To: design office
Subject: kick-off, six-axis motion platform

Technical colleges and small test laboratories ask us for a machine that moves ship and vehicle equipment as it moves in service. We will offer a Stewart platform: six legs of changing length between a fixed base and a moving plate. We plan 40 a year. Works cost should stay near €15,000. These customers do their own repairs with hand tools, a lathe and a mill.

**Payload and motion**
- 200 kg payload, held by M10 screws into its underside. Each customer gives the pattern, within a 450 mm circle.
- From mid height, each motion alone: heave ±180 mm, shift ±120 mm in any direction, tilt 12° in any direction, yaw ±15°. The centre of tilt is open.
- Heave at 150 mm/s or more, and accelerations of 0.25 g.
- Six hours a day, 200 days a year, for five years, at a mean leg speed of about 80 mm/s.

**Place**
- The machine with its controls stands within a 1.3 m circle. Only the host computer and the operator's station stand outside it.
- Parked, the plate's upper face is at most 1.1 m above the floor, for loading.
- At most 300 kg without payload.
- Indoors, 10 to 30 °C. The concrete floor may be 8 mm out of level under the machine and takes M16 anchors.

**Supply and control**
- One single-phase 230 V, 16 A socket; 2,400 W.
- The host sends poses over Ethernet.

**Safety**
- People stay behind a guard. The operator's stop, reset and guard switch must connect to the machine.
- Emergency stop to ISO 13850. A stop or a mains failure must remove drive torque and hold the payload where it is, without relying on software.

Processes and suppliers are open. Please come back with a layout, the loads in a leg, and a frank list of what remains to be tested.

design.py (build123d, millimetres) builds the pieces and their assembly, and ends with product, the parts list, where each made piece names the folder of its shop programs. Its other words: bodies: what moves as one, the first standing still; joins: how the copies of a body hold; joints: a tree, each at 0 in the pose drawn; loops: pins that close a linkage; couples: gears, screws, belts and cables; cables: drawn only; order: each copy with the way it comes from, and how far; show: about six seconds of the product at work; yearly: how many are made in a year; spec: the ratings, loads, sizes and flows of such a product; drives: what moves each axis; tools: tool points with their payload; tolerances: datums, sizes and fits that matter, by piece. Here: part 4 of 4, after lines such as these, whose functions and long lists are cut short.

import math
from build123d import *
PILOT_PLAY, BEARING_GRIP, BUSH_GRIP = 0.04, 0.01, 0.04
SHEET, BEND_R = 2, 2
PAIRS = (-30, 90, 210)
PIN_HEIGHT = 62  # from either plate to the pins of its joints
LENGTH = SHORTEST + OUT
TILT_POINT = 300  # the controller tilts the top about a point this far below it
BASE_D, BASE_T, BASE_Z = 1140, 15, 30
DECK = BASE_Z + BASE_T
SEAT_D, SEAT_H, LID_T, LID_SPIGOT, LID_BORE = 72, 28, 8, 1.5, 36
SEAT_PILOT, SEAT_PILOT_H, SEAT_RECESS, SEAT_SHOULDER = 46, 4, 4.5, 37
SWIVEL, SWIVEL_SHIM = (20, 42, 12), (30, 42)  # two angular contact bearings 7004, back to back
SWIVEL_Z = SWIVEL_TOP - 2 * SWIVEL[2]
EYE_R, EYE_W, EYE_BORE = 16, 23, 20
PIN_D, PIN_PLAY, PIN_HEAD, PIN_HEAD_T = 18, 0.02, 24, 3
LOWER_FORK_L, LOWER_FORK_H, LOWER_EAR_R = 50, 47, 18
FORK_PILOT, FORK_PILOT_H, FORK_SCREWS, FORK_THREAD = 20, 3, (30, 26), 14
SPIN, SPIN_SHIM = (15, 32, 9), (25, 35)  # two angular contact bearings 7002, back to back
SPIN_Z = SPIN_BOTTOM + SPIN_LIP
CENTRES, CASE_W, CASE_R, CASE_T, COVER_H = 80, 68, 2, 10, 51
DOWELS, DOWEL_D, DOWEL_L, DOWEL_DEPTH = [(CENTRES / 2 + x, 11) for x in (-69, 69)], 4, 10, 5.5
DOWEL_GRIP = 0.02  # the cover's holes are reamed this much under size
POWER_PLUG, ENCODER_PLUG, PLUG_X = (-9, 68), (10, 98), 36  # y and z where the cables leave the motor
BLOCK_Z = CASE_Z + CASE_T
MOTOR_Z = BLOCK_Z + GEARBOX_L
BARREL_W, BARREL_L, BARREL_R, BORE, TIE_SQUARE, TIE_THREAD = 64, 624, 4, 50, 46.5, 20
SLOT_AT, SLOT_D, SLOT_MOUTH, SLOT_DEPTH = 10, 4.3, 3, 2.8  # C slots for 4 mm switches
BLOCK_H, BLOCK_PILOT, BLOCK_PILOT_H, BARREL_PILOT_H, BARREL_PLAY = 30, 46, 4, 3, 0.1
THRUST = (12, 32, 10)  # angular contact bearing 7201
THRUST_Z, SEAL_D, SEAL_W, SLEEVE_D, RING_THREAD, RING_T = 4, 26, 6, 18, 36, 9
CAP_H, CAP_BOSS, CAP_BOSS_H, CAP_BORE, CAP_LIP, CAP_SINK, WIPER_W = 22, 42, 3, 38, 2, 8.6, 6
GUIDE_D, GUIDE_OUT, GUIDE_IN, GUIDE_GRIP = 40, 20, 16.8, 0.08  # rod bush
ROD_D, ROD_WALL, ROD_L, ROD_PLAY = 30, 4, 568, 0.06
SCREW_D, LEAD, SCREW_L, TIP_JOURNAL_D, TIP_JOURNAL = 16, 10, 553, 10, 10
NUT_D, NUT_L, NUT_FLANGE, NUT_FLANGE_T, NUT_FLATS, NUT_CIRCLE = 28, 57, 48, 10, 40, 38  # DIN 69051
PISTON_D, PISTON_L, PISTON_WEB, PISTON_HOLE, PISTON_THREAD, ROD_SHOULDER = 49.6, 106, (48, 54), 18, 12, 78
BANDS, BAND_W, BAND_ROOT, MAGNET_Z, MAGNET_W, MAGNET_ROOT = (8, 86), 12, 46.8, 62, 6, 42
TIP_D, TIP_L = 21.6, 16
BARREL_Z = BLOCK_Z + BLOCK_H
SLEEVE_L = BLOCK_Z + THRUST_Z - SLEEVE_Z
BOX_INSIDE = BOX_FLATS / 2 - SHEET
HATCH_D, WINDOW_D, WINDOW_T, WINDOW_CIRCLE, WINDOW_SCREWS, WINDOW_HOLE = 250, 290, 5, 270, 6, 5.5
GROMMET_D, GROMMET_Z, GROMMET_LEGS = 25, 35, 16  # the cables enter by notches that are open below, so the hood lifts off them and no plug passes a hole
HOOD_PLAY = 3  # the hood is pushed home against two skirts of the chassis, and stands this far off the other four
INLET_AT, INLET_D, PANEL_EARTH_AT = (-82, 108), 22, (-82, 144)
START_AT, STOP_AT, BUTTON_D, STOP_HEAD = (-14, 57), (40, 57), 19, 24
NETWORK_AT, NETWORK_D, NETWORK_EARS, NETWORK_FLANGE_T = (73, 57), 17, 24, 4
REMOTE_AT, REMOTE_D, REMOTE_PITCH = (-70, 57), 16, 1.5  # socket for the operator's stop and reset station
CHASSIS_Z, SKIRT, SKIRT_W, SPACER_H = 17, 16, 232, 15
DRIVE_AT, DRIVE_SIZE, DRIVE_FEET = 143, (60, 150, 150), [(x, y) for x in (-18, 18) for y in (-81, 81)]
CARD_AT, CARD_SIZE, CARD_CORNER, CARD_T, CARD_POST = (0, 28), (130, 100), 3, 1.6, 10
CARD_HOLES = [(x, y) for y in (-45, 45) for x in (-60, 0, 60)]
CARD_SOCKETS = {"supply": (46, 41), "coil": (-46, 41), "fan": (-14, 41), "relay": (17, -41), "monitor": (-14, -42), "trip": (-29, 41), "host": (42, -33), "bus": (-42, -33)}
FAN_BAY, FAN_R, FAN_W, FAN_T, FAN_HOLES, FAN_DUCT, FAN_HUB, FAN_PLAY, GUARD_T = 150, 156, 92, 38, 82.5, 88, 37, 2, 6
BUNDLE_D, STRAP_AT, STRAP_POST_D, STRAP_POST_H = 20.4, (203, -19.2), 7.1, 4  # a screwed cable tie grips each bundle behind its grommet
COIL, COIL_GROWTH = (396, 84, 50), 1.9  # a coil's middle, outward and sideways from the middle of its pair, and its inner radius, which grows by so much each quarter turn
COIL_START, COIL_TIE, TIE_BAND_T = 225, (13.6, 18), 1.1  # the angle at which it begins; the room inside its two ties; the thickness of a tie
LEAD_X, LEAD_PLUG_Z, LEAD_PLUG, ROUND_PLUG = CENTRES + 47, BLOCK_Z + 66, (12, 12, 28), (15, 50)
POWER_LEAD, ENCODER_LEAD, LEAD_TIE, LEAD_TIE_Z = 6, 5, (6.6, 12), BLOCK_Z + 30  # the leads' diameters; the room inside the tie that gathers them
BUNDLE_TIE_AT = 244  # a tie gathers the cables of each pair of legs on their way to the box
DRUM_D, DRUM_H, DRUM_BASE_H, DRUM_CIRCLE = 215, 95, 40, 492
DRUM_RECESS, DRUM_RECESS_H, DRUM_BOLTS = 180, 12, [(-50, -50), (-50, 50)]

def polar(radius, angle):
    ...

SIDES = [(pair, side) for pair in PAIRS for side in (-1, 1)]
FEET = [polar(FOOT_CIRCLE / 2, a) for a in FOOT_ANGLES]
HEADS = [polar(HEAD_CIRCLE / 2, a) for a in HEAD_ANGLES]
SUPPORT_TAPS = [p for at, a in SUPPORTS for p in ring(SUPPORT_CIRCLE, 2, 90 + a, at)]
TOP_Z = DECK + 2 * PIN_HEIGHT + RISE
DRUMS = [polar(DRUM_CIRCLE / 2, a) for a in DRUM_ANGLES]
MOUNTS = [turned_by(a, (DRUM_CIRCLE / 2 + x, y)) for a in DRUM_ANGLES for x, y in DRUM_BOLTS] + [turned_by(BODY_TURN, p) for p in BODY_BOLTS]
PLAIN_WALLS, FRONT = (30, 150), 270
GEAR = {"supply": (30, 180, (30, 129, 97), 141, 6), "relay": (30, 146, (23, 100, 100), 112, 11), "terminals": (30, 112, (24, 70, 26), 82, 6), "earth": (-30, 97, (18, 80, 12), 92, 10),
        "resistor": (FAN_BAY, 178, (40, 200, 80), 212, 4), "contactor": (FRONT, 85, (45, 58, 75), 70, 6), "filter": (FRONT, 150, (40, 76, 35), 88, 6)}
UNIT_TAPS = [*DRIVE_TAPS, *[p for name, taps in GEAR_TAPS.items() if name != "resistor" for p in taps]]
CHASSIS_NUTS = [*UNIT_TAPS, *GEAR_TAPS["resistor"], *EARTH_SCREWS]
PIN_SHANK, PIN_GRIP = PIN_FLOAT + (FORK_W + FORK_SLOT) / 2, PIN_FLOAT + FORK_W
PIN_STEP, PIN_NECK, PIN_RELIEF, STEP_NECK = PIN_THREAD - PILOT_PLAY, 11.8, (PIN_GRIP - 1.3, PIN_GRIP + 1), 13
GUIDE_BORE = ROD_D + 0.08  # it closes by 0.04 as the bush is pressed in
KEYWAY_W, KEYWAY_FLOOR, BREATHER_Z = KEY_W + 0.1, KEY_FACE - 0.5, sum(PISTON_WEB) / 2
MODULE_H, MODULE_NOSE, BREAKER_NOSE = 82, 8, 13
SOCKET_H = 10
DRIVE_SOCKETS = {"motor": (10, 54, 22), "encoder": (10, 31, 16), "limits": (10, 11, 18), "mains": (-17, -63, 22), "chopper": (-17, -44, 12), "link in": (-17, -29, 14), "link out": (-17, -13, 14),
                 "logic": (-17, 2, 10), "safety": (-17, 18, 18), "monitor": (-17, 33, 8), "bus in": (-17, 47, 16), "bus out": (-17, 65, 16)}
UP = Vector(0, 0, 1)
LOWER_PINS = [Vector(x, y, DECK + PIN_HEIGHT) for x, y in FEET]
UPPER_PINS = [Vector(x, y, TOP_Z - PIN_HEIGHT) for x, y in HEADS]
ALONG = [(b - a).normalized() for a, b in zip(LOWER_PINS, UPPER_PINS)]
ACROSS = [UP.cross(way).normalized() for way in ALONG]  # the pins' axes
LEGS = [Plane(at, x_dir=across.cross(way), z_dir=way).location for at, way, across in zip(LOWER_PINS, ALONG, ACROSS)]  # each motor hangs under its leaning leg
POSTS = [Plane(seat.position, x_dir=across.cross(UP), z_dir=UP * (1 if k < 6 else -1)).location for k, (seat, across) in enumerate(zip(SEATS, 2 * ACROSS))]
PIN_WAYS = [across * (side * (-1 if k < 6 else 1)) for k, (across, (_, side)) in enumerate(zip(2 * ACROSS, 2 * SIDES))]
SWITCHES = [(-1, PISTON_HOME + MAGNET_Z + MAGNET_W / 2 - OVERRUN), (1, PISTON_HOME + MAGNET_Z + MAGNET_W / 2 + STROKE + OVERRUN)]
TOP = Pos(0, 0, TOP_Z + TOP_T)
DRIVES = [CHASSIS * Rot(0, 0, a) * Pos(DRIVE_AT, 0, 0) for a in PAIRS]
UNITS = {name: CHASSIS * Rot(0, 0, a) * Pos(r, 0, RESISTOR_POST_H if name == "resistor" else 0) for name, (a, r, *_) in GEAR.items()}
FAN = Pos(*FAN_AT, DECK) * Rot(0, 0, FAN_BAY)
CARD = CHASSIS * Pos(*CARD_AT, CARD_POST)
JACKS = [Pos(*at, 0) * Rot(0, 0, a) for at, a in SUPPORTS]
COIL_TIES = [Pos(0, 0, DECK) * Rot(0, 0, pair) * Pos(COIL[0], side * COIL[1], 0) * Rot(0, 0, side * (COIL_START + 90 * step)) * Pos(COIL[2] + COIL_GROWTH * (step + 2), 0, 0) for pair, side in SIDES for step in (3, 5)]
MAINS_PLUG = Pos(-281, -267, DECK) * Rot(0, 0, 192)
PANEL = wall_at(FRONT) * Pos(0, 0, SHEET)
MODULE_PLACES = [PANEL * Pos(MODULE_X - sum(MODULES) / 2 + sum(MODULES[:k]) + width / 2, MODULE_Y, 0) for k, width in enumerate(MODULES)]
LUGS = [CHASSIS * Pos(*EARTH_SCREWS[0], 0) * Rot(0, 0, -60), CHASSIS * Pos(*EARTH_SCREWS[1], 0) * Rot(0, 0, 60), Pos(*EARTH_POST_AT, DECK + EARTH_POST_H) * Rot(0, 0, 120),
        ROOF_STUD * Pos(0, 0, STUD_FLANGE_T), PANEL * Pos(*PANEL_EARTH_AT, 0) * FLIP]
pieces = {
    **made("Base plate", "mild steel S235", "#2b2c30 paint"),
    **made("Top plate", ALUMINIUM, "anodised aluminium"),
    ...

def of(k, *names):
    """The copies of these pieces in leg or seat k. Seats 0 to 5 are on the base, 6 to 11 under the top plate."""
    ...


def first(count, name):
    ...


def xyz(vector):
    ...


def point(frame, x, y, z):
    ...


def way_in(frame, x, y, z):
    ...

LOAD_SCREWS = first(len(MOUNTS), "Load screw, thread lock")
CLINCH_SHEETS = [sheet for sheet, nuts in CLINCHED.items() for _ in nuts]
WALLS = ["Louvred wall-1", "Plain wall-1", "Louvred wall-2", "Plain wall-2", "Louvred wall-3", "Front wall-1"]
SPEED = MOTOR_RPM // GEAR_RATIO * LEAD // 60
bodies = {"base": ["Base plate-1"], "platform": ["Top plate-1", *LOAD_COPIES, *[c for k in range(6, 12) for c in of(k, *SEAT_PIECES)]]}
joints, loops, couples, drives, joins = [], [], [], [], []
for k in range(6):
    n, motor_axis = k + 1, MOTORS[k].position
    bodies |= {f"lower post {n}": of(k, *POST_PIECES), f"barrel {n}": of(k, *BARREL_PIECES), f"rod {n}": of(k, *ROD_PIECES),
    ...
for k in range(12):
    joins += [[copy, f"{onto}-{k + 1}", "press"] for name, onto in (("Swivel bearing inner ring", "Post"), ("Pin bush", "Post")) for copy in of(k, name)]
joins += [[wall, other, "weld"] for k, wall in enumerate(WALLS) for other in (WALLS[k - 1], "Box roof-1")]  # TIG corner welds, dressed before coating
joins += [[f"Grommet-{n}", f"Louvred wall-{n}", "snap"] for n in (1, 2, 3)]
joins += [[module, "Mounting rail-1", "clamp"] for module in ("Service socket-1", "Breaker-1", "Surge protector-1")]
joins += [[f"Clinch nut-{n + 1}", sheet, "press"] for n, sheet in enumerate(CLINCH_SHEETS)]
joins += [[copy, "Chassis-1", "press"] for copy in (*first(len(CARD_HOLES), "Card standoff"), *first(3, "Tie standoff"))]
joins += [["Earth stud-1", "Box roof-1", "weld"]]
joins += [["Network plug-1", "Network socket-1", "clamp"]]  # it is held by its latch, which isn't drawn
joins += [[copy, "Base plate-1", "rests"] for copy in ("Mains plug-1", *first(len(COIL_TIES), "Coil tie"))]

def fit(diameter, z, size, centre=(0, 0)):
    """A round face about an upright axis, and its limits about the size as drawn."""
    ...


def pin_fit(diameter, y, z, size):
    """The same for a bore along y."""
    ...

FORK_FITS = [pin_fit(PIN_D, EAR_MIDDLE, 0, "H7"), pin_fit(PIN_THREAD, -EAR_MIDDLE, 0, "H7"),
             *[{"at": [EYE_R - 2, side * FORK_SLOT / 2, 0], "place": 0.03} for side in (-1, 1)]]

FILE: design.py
tolerances = {name: {"general": "ISO 2768-mK", "features": features} for name, features in {
    "Base plate": [fit(SEAT_PILOT, BASE_T - SEAT_RECESS / 2, "H7", at) for at in FEET],
    "Top plate": [fit(SEAT_PILOT, SEAT_RECESS / 2, "H7", at) for at in HEADS],
    "Seat": [fit(SWIVEL[1], SWIVEL_Z + SWIVEL[2], "H7"), fit(SEAT_PILOT - PILOT_PLAY, -SEAT_PILOT_H / 2, "js8")],
    "Seat lid": [fit(SWIVEL[1] - PILOT_PLAY, -LID_SPIGOT / 3, "js8")],
    "Post": [fit(SWIVEL[0] + BEARING_GRIP, SWIVEL_Z + SWIVEL[2], "js6"), pin_fit(EYE_BORE, 0, PIN_HEIGHT, "H7"), *[{"at": [0, side * EYE_W / 2, PIN_HEIGHT - EYE_R], "place": 0.03} for side in (-1, 1)]],
    "Joint pin": [fit(PIN_D - PIN_PLAY, PIN_SHANK / 2, "js6"), fit(PIN_STEP, (PIN_SHANK + PIN_GRIP) / 2, "js8")],
    "Lower fork": [*FORK_FITS, fit(FORK_PILOT - PILOT_PLAY, LOWER_FORK_H + FORK_PILOT_H / 2, "js8")],
    "Upper fork": FORK_FITS,
    "Spin housing": [fit(SPIN[1], SPIN_Z + SPIN[2], "H7")],
    "Rod end": [fit(SPIN[0] + BEARING_GRIP, SPIN_Z + SPIN[2], "js6")],
    "Belt housing": [fit(BLOCK_PILOT, CASE_T / 2, "H7"), fit(DOWEL_D, DOWEL_DEPTH / 2, "H7", DOWELS[0])],
    "Belt cover": [fit(FORK_PILOT, FORK_PILOT_H / 2, "H7"), *[fit(DOWEL_D - DOWEL_GRIP, COVER_H - DOWEL_DEPTH / 2, "H7", at) for at in DOWELS]],
    "Bearing block": [fit(THRUST[1], THRUST_Z + THRUST[2], "H7"), fit(SEAL_D, 0, "H8"), fit(BLOCK_PILOT - PILOT_PLAY, -BLOCK_PILOT_H / 2, "js8"), fit(BORE - BARREL_PLAY, BLOCK_H + BARREL_PILOT_H / 2, "js9")],
    "Seal sleeve": [fit(THRUST[0] + PILOT_PLAY, SLEEVE_L / 2, "js8"), fit(SLEEVE_D, SLEEVE_L / 2, "h9")],
    "Barrel": [fit(BORE, BARREL_L / 2, "H11")],
    "Front cap": [fit(CAP_BORE, GUIDE_IN / 2, "H7"), fit(BORE - BARREL_PLAY, -BARREL_PILOT_H / 2, "js9")],
    "Rod bush": [fit(CAP_BORE + GUIDE_GRIP, GUIDE_IN / 2, "js6"), fit(GUIDE_BORE, 0, "H7")],
    "Rod": [fit(ROD_D - ROD_PLAY, ROD_L / 2, "js6")],  # before its 0.015 of chrome; it runs in the pressed bush with 0.06 to 0.10
    "Piston": [fit(NUT_D, PISTON_WEB[0] / 2, "H8"), fit(ROD_D, (ROD_SHOULDER + PISTON_L) / 2, "H8"), *[fit(BAND_ROOT, z + BAND_W / 2, "h9") for z in BANDS],
               *[{"at": [KEYWAY_FLOOR + 2, side * KEYWAY_W / 2, PISTON_L / 3], "place": 0.03} for side in (-1, 1)]],  # on bright key steel, h9
    "Tip stop": [fit(TIP_JOURNAL_D, TIP_JOURNAL / 2, "H8"), fit(TIP_D, TIP_L / 2, "h9")]}.items()}
tolerances["Barrel"]["datums"] = [[0, (BORE + BARREL_W) / 4, 0], [0, BORE / 2, BARREL_L / 2], [BARREL_W / 2, SLOT_AT, BARREL_L / 2]]  # lower end, bore, key side


# ================================================================ Order of assembly
def put(copies, way=None, travel=0, **more):
    return {"put": [copies] if isinstance(copies, str) else copies, **({"from": xyz(way), "travel": travel} if way else {}), **more}


def group(name, *steps):
    return {"group": name, "steps": list(steps)}


def bearings(k, name, way, travel, turn=1):
    """The two bearings of a pair, one after the other."""
    return [put(list(rings), way, travel) for rings in list(zip(of(k, f"{name} outer ring"), of(k, f"{name} inner ring")))[::turn]]


def seat_steps(k):
    out, pin = way_in(POSTS[k], 0, 0, 1), way_in(POSTS[k], 0, 1, 0)
    bushes = of(k, "Pin bush")
    return [group(f"post {k + 1}", put(of(k, "Post")), put(bushes[0], -pin, 20), put(bushes[1], pin, 20)),
            group(f"seat {k + 1}", put(of(k, "Seat")), *bearings(k, "Swivel bearing", out, 40), put(of(k, "Swivel shim"), out, 15), put(of(k, "Seat lid"), out, 20), put(f"@post {k + 1}", out, 50),
                  put(of(k, "Post collar"), -out, 20), put(of(k, "Post screw, thread lock"), -out, 30)),
            put(f"@seat {k + 1}", out, 30), put(of(k, "Seat screw"), out, 90)]


def pin_steps(k):
    return [put(of(k, "Joint pin"), -PIN_WAYS[k], 60), put(of(k, "Pin nut, thread lock"), PIN_WAYS[k], 20)]


def leg_steps(k):
    n, up, x, y = k + 1, ALONG[k], way_in(LEGS[k], 1, 0, 0), ACROSS[k]
    lower_switch, upper_switch = of(k, "Limit switch")
    spindle = group(f"spindle {n}", put(of(k, "Ball screw", "Ball nut")), put(of(k, "Grease nipple"), -x, 15), put(of(k, "Piston"), up, 330), put(of(k, "Ball nut screw, thread lock"), -up, 30), put(of(k, "Guide band", "Piston magnet"), in_place="opened"),
                    put(of(k, "Tip stop"), up, 20), put(of(k, "Tip screw, thread lock"), up, 25), put(of(k, "Upper buffer"), up, 220), put(of(k, "Rod"), up, 270), put(of(k, "Rod end"), up, 30))
    barrel = group(f"tube {n}", put(of(k, "Barrel")), put(of(k, "Guide key"), up, BARREL_L), put(of(k, "Key screw, thread lock"), x, 20), put(of(k, "Vent plug", "Grease plug"), -x, 12),
                   put(lower_switch, -up, 110), put(upper_switch, up, 110), *[put(screw, y * face, 10) for screw, (face, _) in zip(of(k, "Switch screw"), SWITCHES)])
    cap = group(f"cap {n}", put(of(k, "Front cap")), put(of(k, "Rod wiper"), -up, 30), put(of(k, "Rod bush"), -up, 30))
    motor = group(f"gear motor {n}", put(of(k, "Gearbox case", "Gearbox output", "Gearbox input")), put(of(k, "Motor stator", "Motor rotor", "Motor brake", "Motor encoder"), up, 40), put(of(k, "Motor screw"), up, 135),
                  put(of(k, "Hub screw"), y, 40), put(of(k, "Drive pulley key"), x, 10), put(of(k, "Drive pulley"), -up, 35), put(of(k, "Pulley set screw, thread lock"), y, 15))
    foot = group(f"foot {n}", put(of(k, "Belt cover")), put(of(k, "Cover dowel"), up, 12), put(of(k, "Lower fork"), -up, 12), put(of(k, "Fork screw, thread lock"), up, 70))
    spin = group(f"spin {n}", put(of(k, "Spin housing")), *bearings(k, "Spin bearing", up, 35))
    # With the cover off and the gear motor at the inner end of its slots, the endless belt is looped over the flanged pulley and slid onto the plain one
    # The gear motor is then drawn outward until a span rings at 310 Hz, which is 195 N, and its screws are tightened
    return [group(f"cylinder {n}", put(of(k, "Bearing block")), put(of(k, "Shaft seal"), -up, 12), *bearings(k, "Screw bearing", up, 35), put(of(k, "Ring nut"), up, 15), put(of(k, "Lower buffer"), up, 12),
                  spindle, put(f"@spindle {n}", up, 90), put(of(k, "Seal sleeve"), -up, 55), barrel, put(f"@tube {n}", up, 920), put(of(k, "Belt housing"), -up, 50), put(of(k, "Tie screw"), -up, 100),
                  put(of(k, "Screw pulley key"), x, 10), put(of(k, "Screw pulley"), -up, 40), put(of(k, "Bearing lock nut, thread lock"), -up, 15), cap, put(f"@cap {n}", up, 320), put(of(k, "Cap screw"), up, 40),
                  motor, put(f"@gear motor {n}", up, 50), put(of(k, "Gearbox washer"), -up, 45), put(of(k, "Gearbox screw"), -up, 65), put(of(k, "Timing belt"), in_place="wound"),
                  foot, put(f"@foot {n}", -up, 55), put(of(k, "Cover screw, thread lock"), -up, 65), spin, put(f"@spin {n}", up, 30), put(of(k, "Spin collar"), up, 20), put(of(k, "Spin screw, thread lock"), up, 30),
                  put(of(k, "Spin shim"), up, 20), put(of(k, "Upper fork"), up, 20), put(of(k, "Lead connector", "Encoder connector"), x, 20), put(of(k, "Lead tie"), in_place="tied")),
            put(f"@cylinder {n}", up, 45), *pin_steps(k)]


def outward(angle):
    return Vector(*polar(1, angle), 0)


def clinch_nuts(sheet):
    return [f"Clinch nut-{n + 1}" for n, name in enumerate(CLINCH_SHEETS) if name == sheet]


def earthing(n, fastener):
    way = way_in(LUGS[n - 1], 0, 0, 1)
    return [put(f"{name}-{n}", way, 15) for name in ("Earth lug", "Earth lock washer")] + [put(fastener, way, 15)]


SKIRT_NUTS = clinch_nuts("Chassis-1")[len(CHASSIS_NUTS):]
FRONT_WAY = outward(FRONT)
order = [
    put("Base plate-1"),
    *[step for n in (1, 2, 3) for step in (group(f"levelling foot {n}", put(f"Levelling foot-{n}"), put(f"Foot thin nut-{n}", UP, 55)), put(f"@levelling foot {n}", -UP, 45))],
    put(first(3, "Foot washer"), UP, 40), put(first(3, "Foot nut"), UP, 40),
    *[step for k, jack in enumerate(JACKS) for step in (put(of(k, "Jack nut", "Jack pad"), -UP, 35), put(of(k, "Jack lock screw"), way_in(jack, 1, 0, 0), 60))],
    put(first(len(SUPPORT_TAPS), "Jack screw"), -UP, 40),
    *[step for k in range(6) for step in seat_steps(k)],
    put("Earth post-1", UP, 20), put(first(6, "Chassis spacer"), UP, 20),
    group("chassis", put("Chassis-1"), put([*clinch_nuts("Chassis-1")[:len(CHASSIS_NUTS)], *first(len(CARD_HOLES), "Card standoff"), *first(3, "Tie standoff")], -UP, 30),
          *[put(SKIRT_NUTS[2 * k:2 * k + 2], -outward(a), 8) for k, a in enumerate(PLAIN_WALLS)]),
    put("@chassis", UP, 30), put(first(6, "Chassis screw"), UP, 40),
    put(["Fan frame-1", "Fan rotor-1"], UP, 40), put("Fan guard-1", UP, 20), put(first(4, "Fan screw"), UP, 65),
    put([*first(3, "Servo drive"), "Power supply-1", "Safety relay-1", "Terminal block-1", "Earth bar-1", "Contactor-1", "Mains filter-1", *first(3, "Cable tie")], UP, 170),
    put([*first(len(UNIT_TAPS), "Unit screw, thread lock"), *first(3, "Cable tie screw, thread lock")], UP, 180),
    put(first(4, "Resistor post, thread lock"), UP, 170), put("Braking resistor-1", UP, 120), put(first(4, "Resistor screw, thread lock"), UP, 130),
    *[step for n in (1, 2, 3) for step in earthing(n, f"Earth screw-{n}")],
    put("Control card-1", UP, 170), put(first(len(CARD_HOLES), "Card screw"), UP, 20),
    # Each leg stands in a prop until the top is pinned. Its cables are laid, plugged in and tied while the chassis is open, and the hood comes down over them.
    # Card, fan filter and plugs are reached through the hatch. To change a drive, the panel's leads and the hood's earth wire are undone and the hood is lifted and hung under the top plate.
    *[step for k in range(6) for step in leg_steps(k)], put([*first(len(COIL_TIES), "Coil tie"), *first(3, "Bundle tie")], in_place="tied"),
    group("hood", put("Box roof-1"), put([*clinch_nuts("Box roof-1"), "Earth stud-1"], -UP, 15), *[put(wall, outward(PAIRS[0] + 60 * k), 40) for k, wall in enumerate(WALLS)], put(clinch_nuts("Front wall-1"), -FRONT_WAY, 10),
          *[put(f"Grommet-{k + 1}", outward(a), 15) for k, a in enumerate(PAIRS)], put(first(2, "Handle"), UP, 15), put(first(4, "Handle screw"), -UP, 15), *earthing(4, "Earth nut-1")),
    {"put": ["@hood"], "path": [[0, HOOD_PLAY / 2, 0], [0, 0, 1200]]},
    *[put([f"Hood screw-{2 * k + 1}", f"Hood screw-{2 * k + 2}"], outward(a), 15) for k, a in enumerate(PLAIN_WALLS)],
    group("rail", put("Mounting rail-1"), put("Service socket-1", Vector(-1, 0, 0), 60), put(["Breaker-1", "Breaker lever-1"], Vector(1, 0, 0), 115), put("Surge protector-1", Vector(1, 0, 0), 60),
          put(first(2, "Rail standoff"), FRONT_WAY, 65), put(["Rail screw-3", "Rail screw-4"], -FRONT_WAY, 15)),
    group("panel", put("Front panel-1"), put("Panel earth screw-1", FRONT_WAY, 15), *earthing(5, "Earth nut-2"),
          put(["Mains inlet-1", "Start button-1", "Stop button-1", "Remote stop socket-1", "Network socket-1"], FRONT_WAY, 40),
          put(["Inlet nut-1", "Remote socket nut-1", *first(2, "Panel nut"), *first(2, "Network screw")], -FRONT_WAY, 40),
          put("@rail", -FRONT_WAY, 25), put(first(2, "Rail screw"), FRONT_WAY, 15)),
    put("@panel", FRONT_WAY, 65), put(first(4, "Panel screw"), FRONT_WAY, 15),
    put("Box lid-1", UP, 40), put(first(WINDOW_SCREWS, "Lid screw"), UP, 20),
    group("top", put("Top plate-1"), *[step for k in range(6, 12) for step in seat_steps(k)]), put("@top", UP, 50),
    *[step for k in range(6, 12) for step in pin_steps(k)],
    put(["Mains coupler-1", "Network plug-1"], FRONT_WAY, 20), {"put": ["Mains plug-1"], "path": [[0, 0, 30], [150, -60, 0], [0, -400, 0]]},
    *[put(of(k, "Drum base", "Load drum"), UP, 20) for k in range(4)], put("Load body-1", UP, 150),
    *[{"put": [screw], "path": [[0, 0, -60], [round(-x, 1), round(-y, 1), 0], [0, 600, 0]]} for screw, (x, y) in zip(LOAD_SCREWS, MOUNTS)],  # brought in between the rear legs
]


# ================================================================ Cables
# Rails and what they feed
#   230 V, 16 A: plug, lead 3 x 1.5 mm2, inlet, breaker (in at the top beside the surge protector, out below to service socket and filter), filter, contactor, terminal block, three drives at 4.5 A each.
#   Earth: the core goes to its own screw on the chassis, and from a second screw to the earth bar. From the bar one wire each goes to base plate, hood, front panel, service socket, surge protector,
#     filter, supply, and the terminal block, whose three-core cords earth the drives and, through them, the motors.
#   310 V DC link: chained from drive to drive. The third drive's chopper switches the braking resistor onto it only above 380 V (7.6 A).
#     A 200 kg load gives back 370 W on its way down, so 185 W in steady heave at full speed; the resistor bears 400 W.
#   24 V, 4.5 A: the supply, fed ahead of the contactor, goes to the control card (0.65 A with contactor coil and fan), to each drive's logic (0.4 A) and to the safety relay (2 A with the brakes).
#   Each motor (2.8 A, 8.4 A peak) and its brake (0.3 A): one channel of a drive, by a cable of 4 x 0.5 + 2 x 0.25 mm2. Each encoder (5 V) and each limit switch (24 V): its own cable (3 x 0.14 mm2 for a switch) to the same channel.
#   Stop: the safety relay's two channels run through the stop button, the remote stop socket and the stroke monitor's two contacts, and one also through the resistor's cut-out.
#     The operator's station plugs into that socket: two poles for each channel of its mushroom button and guard switch, and two for its reset button. It stands with the host, outside the guard, and is left out as the host is.
#     The relay's four contacts carry the drives' two STO channels, the 24 V of all six brakes (one four-core cable to each drive) and, by way of the card, the contactor's coil.
#     So a stop takes away torque and mains, and the brakes fall in, with no software. The relay closes again only on that reset button, and only if the contactor's mirror contact has closed.
#     The panel's start button resets nothing: it latches, switches on the relay's own 24 V, and is pressed before the guard is shut.
#   Stroke monitor: a second controller on the card, with its own program and its own zeros, taken at the limit switches. It reads the six encoders from the drives over RS-485 every 20 ms, in jog and service too,
#     and holds its relay in only while they answer and the strokes are within bounds. After a trip it closes again at standstill, and stays closed only while the excess falls.
def cable(diameter, finish, *runs):
    """A run is a body and points on it; a point may come with its direction, else it heads from the one before to the one after."""
    stops = [(body, *(p if isinstance(p, list) else [p, None])) for body, points in runs for p in points]
    at = [Vector(p) for _, p, _ in stops]
    ways = [Vector(way) if way else (at[min(k + 1, len(at) - 1)] - at[k]).normalized() + (at[k] - at[max(k - 1, 0)]).normalized() if 0 < k < len(at) - 1 else at[min(k + 1, len(at) - 1)] - at[max(k - 1, 0)] for k, (_, _, way) in enumerate(stops)]
    return {"d": diameter, "finish": finish, "through": [[body, [round(v, 1) for v in p], [round(v, 3) for v in way.normalized()]] for (body, _, _), p, way in zip(stops, at, ways)]}


def heading(frame, at, way):
    return [point(frame, *at), way_in(frame, *way)]


def leg_cables(k):
    """Power, encoder and two switch leads: down from the leg, round a coil on the base, through the grommet and its cable tie, and over into the drive."""
    (pair, side), leg, body = SIDES[k], LEGS[k], f"barrel {k + 1}"
    floor = Pos(0, 0, DECK) * Rot(0, 0, pair)
    on_base = lambda at, way: heading(floor, (at[0], side * at[1], at[2]), (way[0], side * way[1], way[2]))
    down, socket_z = (0, 0, -1), CHASSIS_Z + DRIVE_SIZE[2] + SOCKET_H

    def from_motor(y, z, connector, tied):
        stops = [(CENTRES + PLUG_X, y, MOTOR_Z + z), (LEAD_X, y, LEAD_PLUG_Z + connector), (LEAD_X, y, LEAD_PLUG_Z), (LEAD_X, tied, LEAD_TIE_Z + 3), (LEAD_X, tied, LEAD_TIE_Z - 3)]
        return [heading(leg, at, down) for at in stops]

    def from_switch(face, z):
        slot, clear = face * (BARREL_W / 2 - SLOT_DEPTH), face * (CASE_W / 2 + 4)
        return [heading(leg, (SLOT_AT, slot, z - 12), down), heading(leg, (SLOT_AT, slot, BARREL_Z + 50), down), heading(leg, (SLOT_AT, clear, BARREL_Z + 20), down),
                heading(leg, (SLOT_AT + 20, clear, BARREL_Z), (1, 0, 0)), heading(leg, (CENTRES + 25, clear, BARREL_Z), (1, 0, 0)), heading(leg, (LEAD_X, face * 20, BLOCK_Z), down)]

    def to_drive(layer, hole, socket):
        coil = [on_base((COIL[0] + x, COIL[1] + y, TIE_BAND_T + layer + 8 * max(2 - step, 0)), (-y, x, 0)) for step in range(11) for x, y in [polar(COIL[2] + COIL_GROWTH * step, COIL_START + 90 * step)]]
        y, z, x = hole[0], GROMMET_Z + hole[1], DRIVE_AT + socket[0]
        held, bend = STRAP_AT[0] - 4, 17.5 - hole[1]
        return [*coil, on_base((290, 20 + y, 14 + layer), (-1, -0.9, 0.2)), on_base((BUNDLE_TIE_AT + 3, y, z), (-1, 0, 0)), on_base((BOX_INSIDE - 2, y, z), (-1, 0, 0)), on_base((held, y, z), (-1, 0, 0)),
                on_base((held - bend, y, z + bend), (0, 0, 1)), on_base((held - bend + 2, y + 6, 105), (0.1, 0.25, 1)), on_base((x + 40, socket[1], socket_z + 2), (0, 0.1, 1)), on_base((x + 20, socket[1], socket_z + 22), (-1, 0, 0)), on_base((x, socket[1], socket_z), down)]

    x, y, _ = DRIVE_SOCKETS["limits"]
    return [cable(POWER_LEAD, "black rubber", (body, from_motor(*POWER_PLUG, LEAD_PLUG[2], -2.7)), ("base", to_drive(3.2, (3.2, -3.5), DRIVE_SOCKETS["motor"]))),
            cable(ENCODER_LEAD, "black rubber", (body, from_motor(*ENCODER_PLUG, ROUND_PLUG[1], 3.2)), ("base", to_drive(9, (4.6, 2.2), DRIVE_SOCKETS["encoder"]))),
            *[cable(3, "black rubber", (body, from_switch(face, z)), ("base", to_drive(14.8 + 1.6 * face, (3.2 + 1.6 * face, 6.3), (x, y + 4 * face)))) for face, z in SWITCHES]]


def terminal(name, number):
    _, _, (_, width, height), _, ways = GEAR[name]
    return [point(UNITS[name], 0, (number / (ways - 1) - 0.5) * (width - 16), height + 5), UP]


def drive_socket(k, name):
    return [point(DRIVES[k], *DRIVE_SOCKETS[name][:2], DRIVE_SIZE[2] + SOCKET_H), UP]


def card_socket(name):
    return [point(CARD, *CARD_SOCKETS[name], CARD_T), UP]


def module_terminal(k, x, way):
    return [point(MODULE_PLACES[k], x, way * MODULE_H / 2, -30), UP * way]


def lug_end(k):
    return heading(LUGS[k], (16, 0, 2), (1, 0, 0))


def behind_panel(at, depth):
    return [point(PANEL, *at, SHEET - depth), -FRONT_WAY]


def wire(diameter, finish, start, end, *between):
    """A wire in the box, out of one terminal and into another."""
    return cable(diameter, finish, ("base", [start, *between, [end[0], -end[1]]]))


def arch(diameter, finish, start, end, height):
    """A wire between two terminals that look upward: up, across at that height above the base, and down."""
    a, b = (Vector(p.X, p.Y, DECK + height) for p, _ in (start, end))
    way, radius = (b - a).normalized(), min(20, (b - a).length / 2)
    rise = [[a - UP * radius, UP]] if a.Z - radius > start[0].Z + 5 else []
    fall = [[b - UP * radius, -UP]] if b.Z - radius > end[0].Z + 5 else []
    across = [[a + way * radius, way], [b - way * radius, way]] if (b - a).length > 45 else [[(a + b) / 2, way]]
    return wire(diameter, finish, start, end, *rise, *across, *fall)


def drop(diameter, finish, start, end, *between):
    """A wire that passes these points and bends down into a terminal that looks upward."""
    way = Vector(end[0].X - between[-1].X, end[0].Y - between[-1].Y, 0).normalized()
    return wire(diameter, finish, start, end, *between, [end[0] + (UP - way) * 18, way])


def in_box(x, y, z):
    return Vector(x, y, DECK + z)


def on_top(x, y, z):
    return point(TOP, x, y, z)


MAINS, LOW_VOLTS, SAFETY, NETWORK, EARTH, LOAD_LEAD = "grey plastic", "red plastic", "yellow plastic", "#2f7fd0 plastic", "#9bbf2a plastic", "#8c1c1c plastic"
DRUM_FLOOR = DRUM_BASE_H + DRUM_H - DRUM_RECESS_H
cables = [
    *[c for k in range(6) for c in leg_cables(k)],
    cable(8, "black rubber", ("base", [heading(PANEL, (*INLET_AT, SHEET + 58), (0, 0, 1)), in_box(-80, -335, 88), in_box(-66, -385, 35), in_box(-35, -422, 6), in_box(10, -448, 4), in_box(65, -446, 4), in_box(93, -405, 4),
                                       in_box(73, -340, 4), in_box(11, -300, 4), in_box(-100, -266, 4.5), in_box(-170, -253, 8), in_box(-238, -258, 25), heading(MAINS_PLUG, (0, 0, 10), (1, 0, 0))])),
    cable(5.5, NETWORK, ("base", [heading(PANEL, (*NETWORK_AT, SHEET + 26), (0, 0, 1)), in_box(73, -280, 74), in_box(70, -300, 134), in_box(70, -276, 195), in_box(68, -225, 254), in_box(64, -177, 294), in_box(40, -96, 325),
                                  in_box(0, 10, 305), in_box(-30, 80, 272)])),
    wire(6, MAINS, behind_panel(INLET_AT, 22), module_terminal(1, -15, 1), in_box(-75, -168, 128), in_box(-50, -165, 168), in_box(-12, -180, 180)),
    wire(3, EARTH, behind_panel((INLET_AT[0], INLET_AT[1] - 6), 22), lug_end(0), in_box(-72, -168, 94), in_box(-46, -125, 72), in_box(-56, -78, 40)),
    drop(3, EARTH, lug_end(1), terminal("earth", 6), in_box(-72, 34, 40), in_box(-50, 32, 72), in_box(20, -5, 72)),
    drop(3, EARTH, lug_end(2), terminal("earth", 9), in_box(73, 40, 40), in_box(74, 30, 62)),
    wire(3, EARTH, lug_end(3), terminal("earth", 8), [in_box(146, 28, 246), -UP], in_box(112, 16, 170), in_box(95, -18, 80)),
    drop(3, EARTH, lug_end(4), terminal("earth", 2), in_box(-58, -200, 143), in_box(-58, -160, 128), in_box(-15, -128, 98), in_box(35, -120, 74), in_box(52, -92, 58)),
    drop(3, EARTH, module_terminal(0, -11, -1), terminal("earth", 3), [in_box(-43, -177, 60), -FRONT_WAY], in_box(-36, -140, 72), in_box(0, -119, 68), in_box(38, -111, 64), in_box(51, -80, 60)),
    drop(3, EARTH, module_terminal(2, 0, -1), terminal("earth", 1), [in_box(57, -177, 60), -FRONT_WAY], in_box(44, -150, 70), in_box(42, -115, 60)),
    arch(3, EARTH, terminal("filter", 3), terminal("earth", 0), 85),
    arch(3, EARTH, terminal("earth", 7), terminal("terminals", 2), 85),
    arch(3, EARTH, terminal("earth", 5), terminal("supply", 1), 196),
    wire(4, MAINS, module_terminal(1, -10, -1), module_terminal(0, 0, -1), in_box(1, -182, 60), [in_box(-14, -175, 58), Vector(-1, 0, 0)], in_box(-29, -182, 60)),
    wire(4, MAINS, module_terminal(1, 18, 1), module_terminal(2, 0, 1), [in_box(44.5, -189, 168), Vector(1, 0, 0)]),
    wire(6, MAINS, module_terminal(1, 0, -1), terminal("filter", 5), [in_box(13, -189, 52), -UP], in_box(30, -185, 33), in_box(49, -168, 37), [in_box(58, -152, 62), UP], [in_box(44, -151, 78), Vector(-1, 0, 0)]),
    arch(6, MAINS, terminal("filter", 0), terminal("contactor", 0), 145),
    arch(5, MAINS, terminal("filter", 2), terminal("supply", 0), 205),
    arch(6, MAINS, terminal("contactor", 5), terminal("terminals", 1), 120),
    *[arch(6, MAINS, terminal("terminals", number), drive_socket(k, "mains"), 222) for k, number in enumerate((0, 5, 3))],
    *[arch(5, "orange plastic", drive_socket(k, "link out"), drive_socket(k + 1, "link in"), 232) for k in (0, 1)],
    arch(5, "orange plastic", drive_socket(2, "chopper"), terminal("resistor", 3), 205),
    *[arch(3.5, LOW_VOLTS, terminal("supply", number), drive_socket(k, "logic"), 212) for k, number in enumerate((2, 5, 3))],
    arch(3.5, LOW_VOLTS, terminal("supply", 4), card_socket("supply"), 150),
    arch(3.5, LOW_VOLTS, card_socket("coil"), terminal("contactor", 2), 120),
    *[wire(1.5, colour, [card_socket("fan")[0] + Vector(dx, 0, 0), UP], heading(FAN, (-FAN_W / 2, dx, FAN_T - 3), (-1, 0, 0.6)), in_box(-26, 60 - dx, 58), in_box(-64, 46 - dx, 56))
      for dx, colour in ((-1.25, LOW_VOLTS), (1.25, "black plastic"))],
    arch(3.5, LOW_VOLTS, terminal("supply", 4), terminal("relay", 9), 145),
    arch(4, SAFETY, card_socket("relay"), terminal("relay", 5), 150),
    arch(4, SAFETY, card_socket("trip"), terminal("relay", 10), 160),
    *[drop(4, SAFETY, behind_panel(at, depth), terminal("relay", number), in_box(at[0], -172, 66), in_box(at[0] / 2, -120, 104), in_box(35 + at[0] / 4, -20, 145))
      for at, depth, number in ((STOP_AT, 32, 2), (START_AT, 32, 3), (REMOTE_AT, 14, 4))],
    arch(3, SAFETY, terminal("contactor", 3), terminal("relay", 7), 155),
    arch(3, SAFETY, terminal("resistor", 0), terminal("relay", 8), 198),
    *[arch(4.5, SAFETY, terminal("relay", number), drive_socket(k, "safety"), 217) for k, number in enumerate((0, 6, 1))],
    drop(5, NETWORK, behind_panel(NETWORK_AT, 30), card_socket("host"), in_box(62, -160, 66), in_box(45, -115, 78), in_box(42, -55, 62)),
    arch(5, NETWORK, card_socket("bus"), drive_socket(2, "bus in"), 205),
    arch(5, NETWORK, drive_socket(2, "bus out"), drive_socket(0, "bus in"), 240),
    arch(5, NETWORK, drive_socket(0, "bus out"), drive_socket(1, "bus in"), 242),
    arch(3, SAFETY, card_socket("monitor"), drive_socket(2, "monitor"), 200),
    *[arch(3, SAFETY, drive_socket(k, "monitor"), drive_socket(other, "monitor"), 227) for k, other in ((2, 0), (0, 1))],

    # the load's own lead
    cable(4, LOAD_LEAD, ("platform", [[on_top(DRUMS[2][0], DRUMS[2][1] - 30, DRUM_FLOOR), UP], on_top(225, -29, 190), on_top(180, -22, 255), on_top(99, -26, 305), on_top(27, -40, 347), on_top(-24, -70, 351),
                                      on_top(-67, -137, 316), on_top(-112, -207, 268), on_top(-160, -280, 256), on_top(-174, -308, 200), on_top(-188, -338, 125), on_top(-175, -341, 80), on_top(-150, -312, 113),
                                      on_top(-120, -275, 182), on_top(-88, -232, 236), on_top(-66, -200, 215), [on_top(DRUMS[1][0] - 30, DRUMS[1][1] + 45, DRUM_FLOOR), -UP]])),
]


def strokes(x=0, y=0, z=0, roll=0, pitch=0, yaw=0):
    """The six strokes that put the top plate in this pose, as the control card works them out."""
    middle = Vector(0, 0, TOP_Z - TILT_POINT)
    moved = Location(middle + Vector(x, y, z), (roll, pitch, yaw))
    return [round((point(moved, *(UPPER_PINS[k] - middle)) - LOWER_PINS[k]).length - LENGTH, 1) for k in range(6)]


POSES = [strokes(), strokes(z=110), strokes(roll=15), strokes(z=-70, pitch=15), strokes(z=-40, yaw=20), strokes(x=90, roll=-8), strokes(y=90, pitch=-8), strokes()]
show = [{"move": {f"leg {k + 1}": stroke for k, stroke in enumerate(new)}, "seconds": round(1.5 * max(abs(a - b) for a, b in zip(old, new)) / SPEED, 1)} for old, new in zip(POSES, POSES[1:])]

product = {
    "name": "Six-axis Stewart motion platform",
    "yearly": 40,
    "pieces": pieces,
    "bodies": bodies,
    "joins": joins,
    "joints": joints,
    "loops": loops,
    "couples": couples,
    "drives": drives,
    "tools": [{"on": "Top plate-1", "at": xyz(TOP.position), "payload_kg": 200}],
    "tolerances": tolerances,
    "cables": cables,
    "order": order,
    "show": show,
    "spec": {"grams": 250000, "volts": 230, "watts": 2400},
}
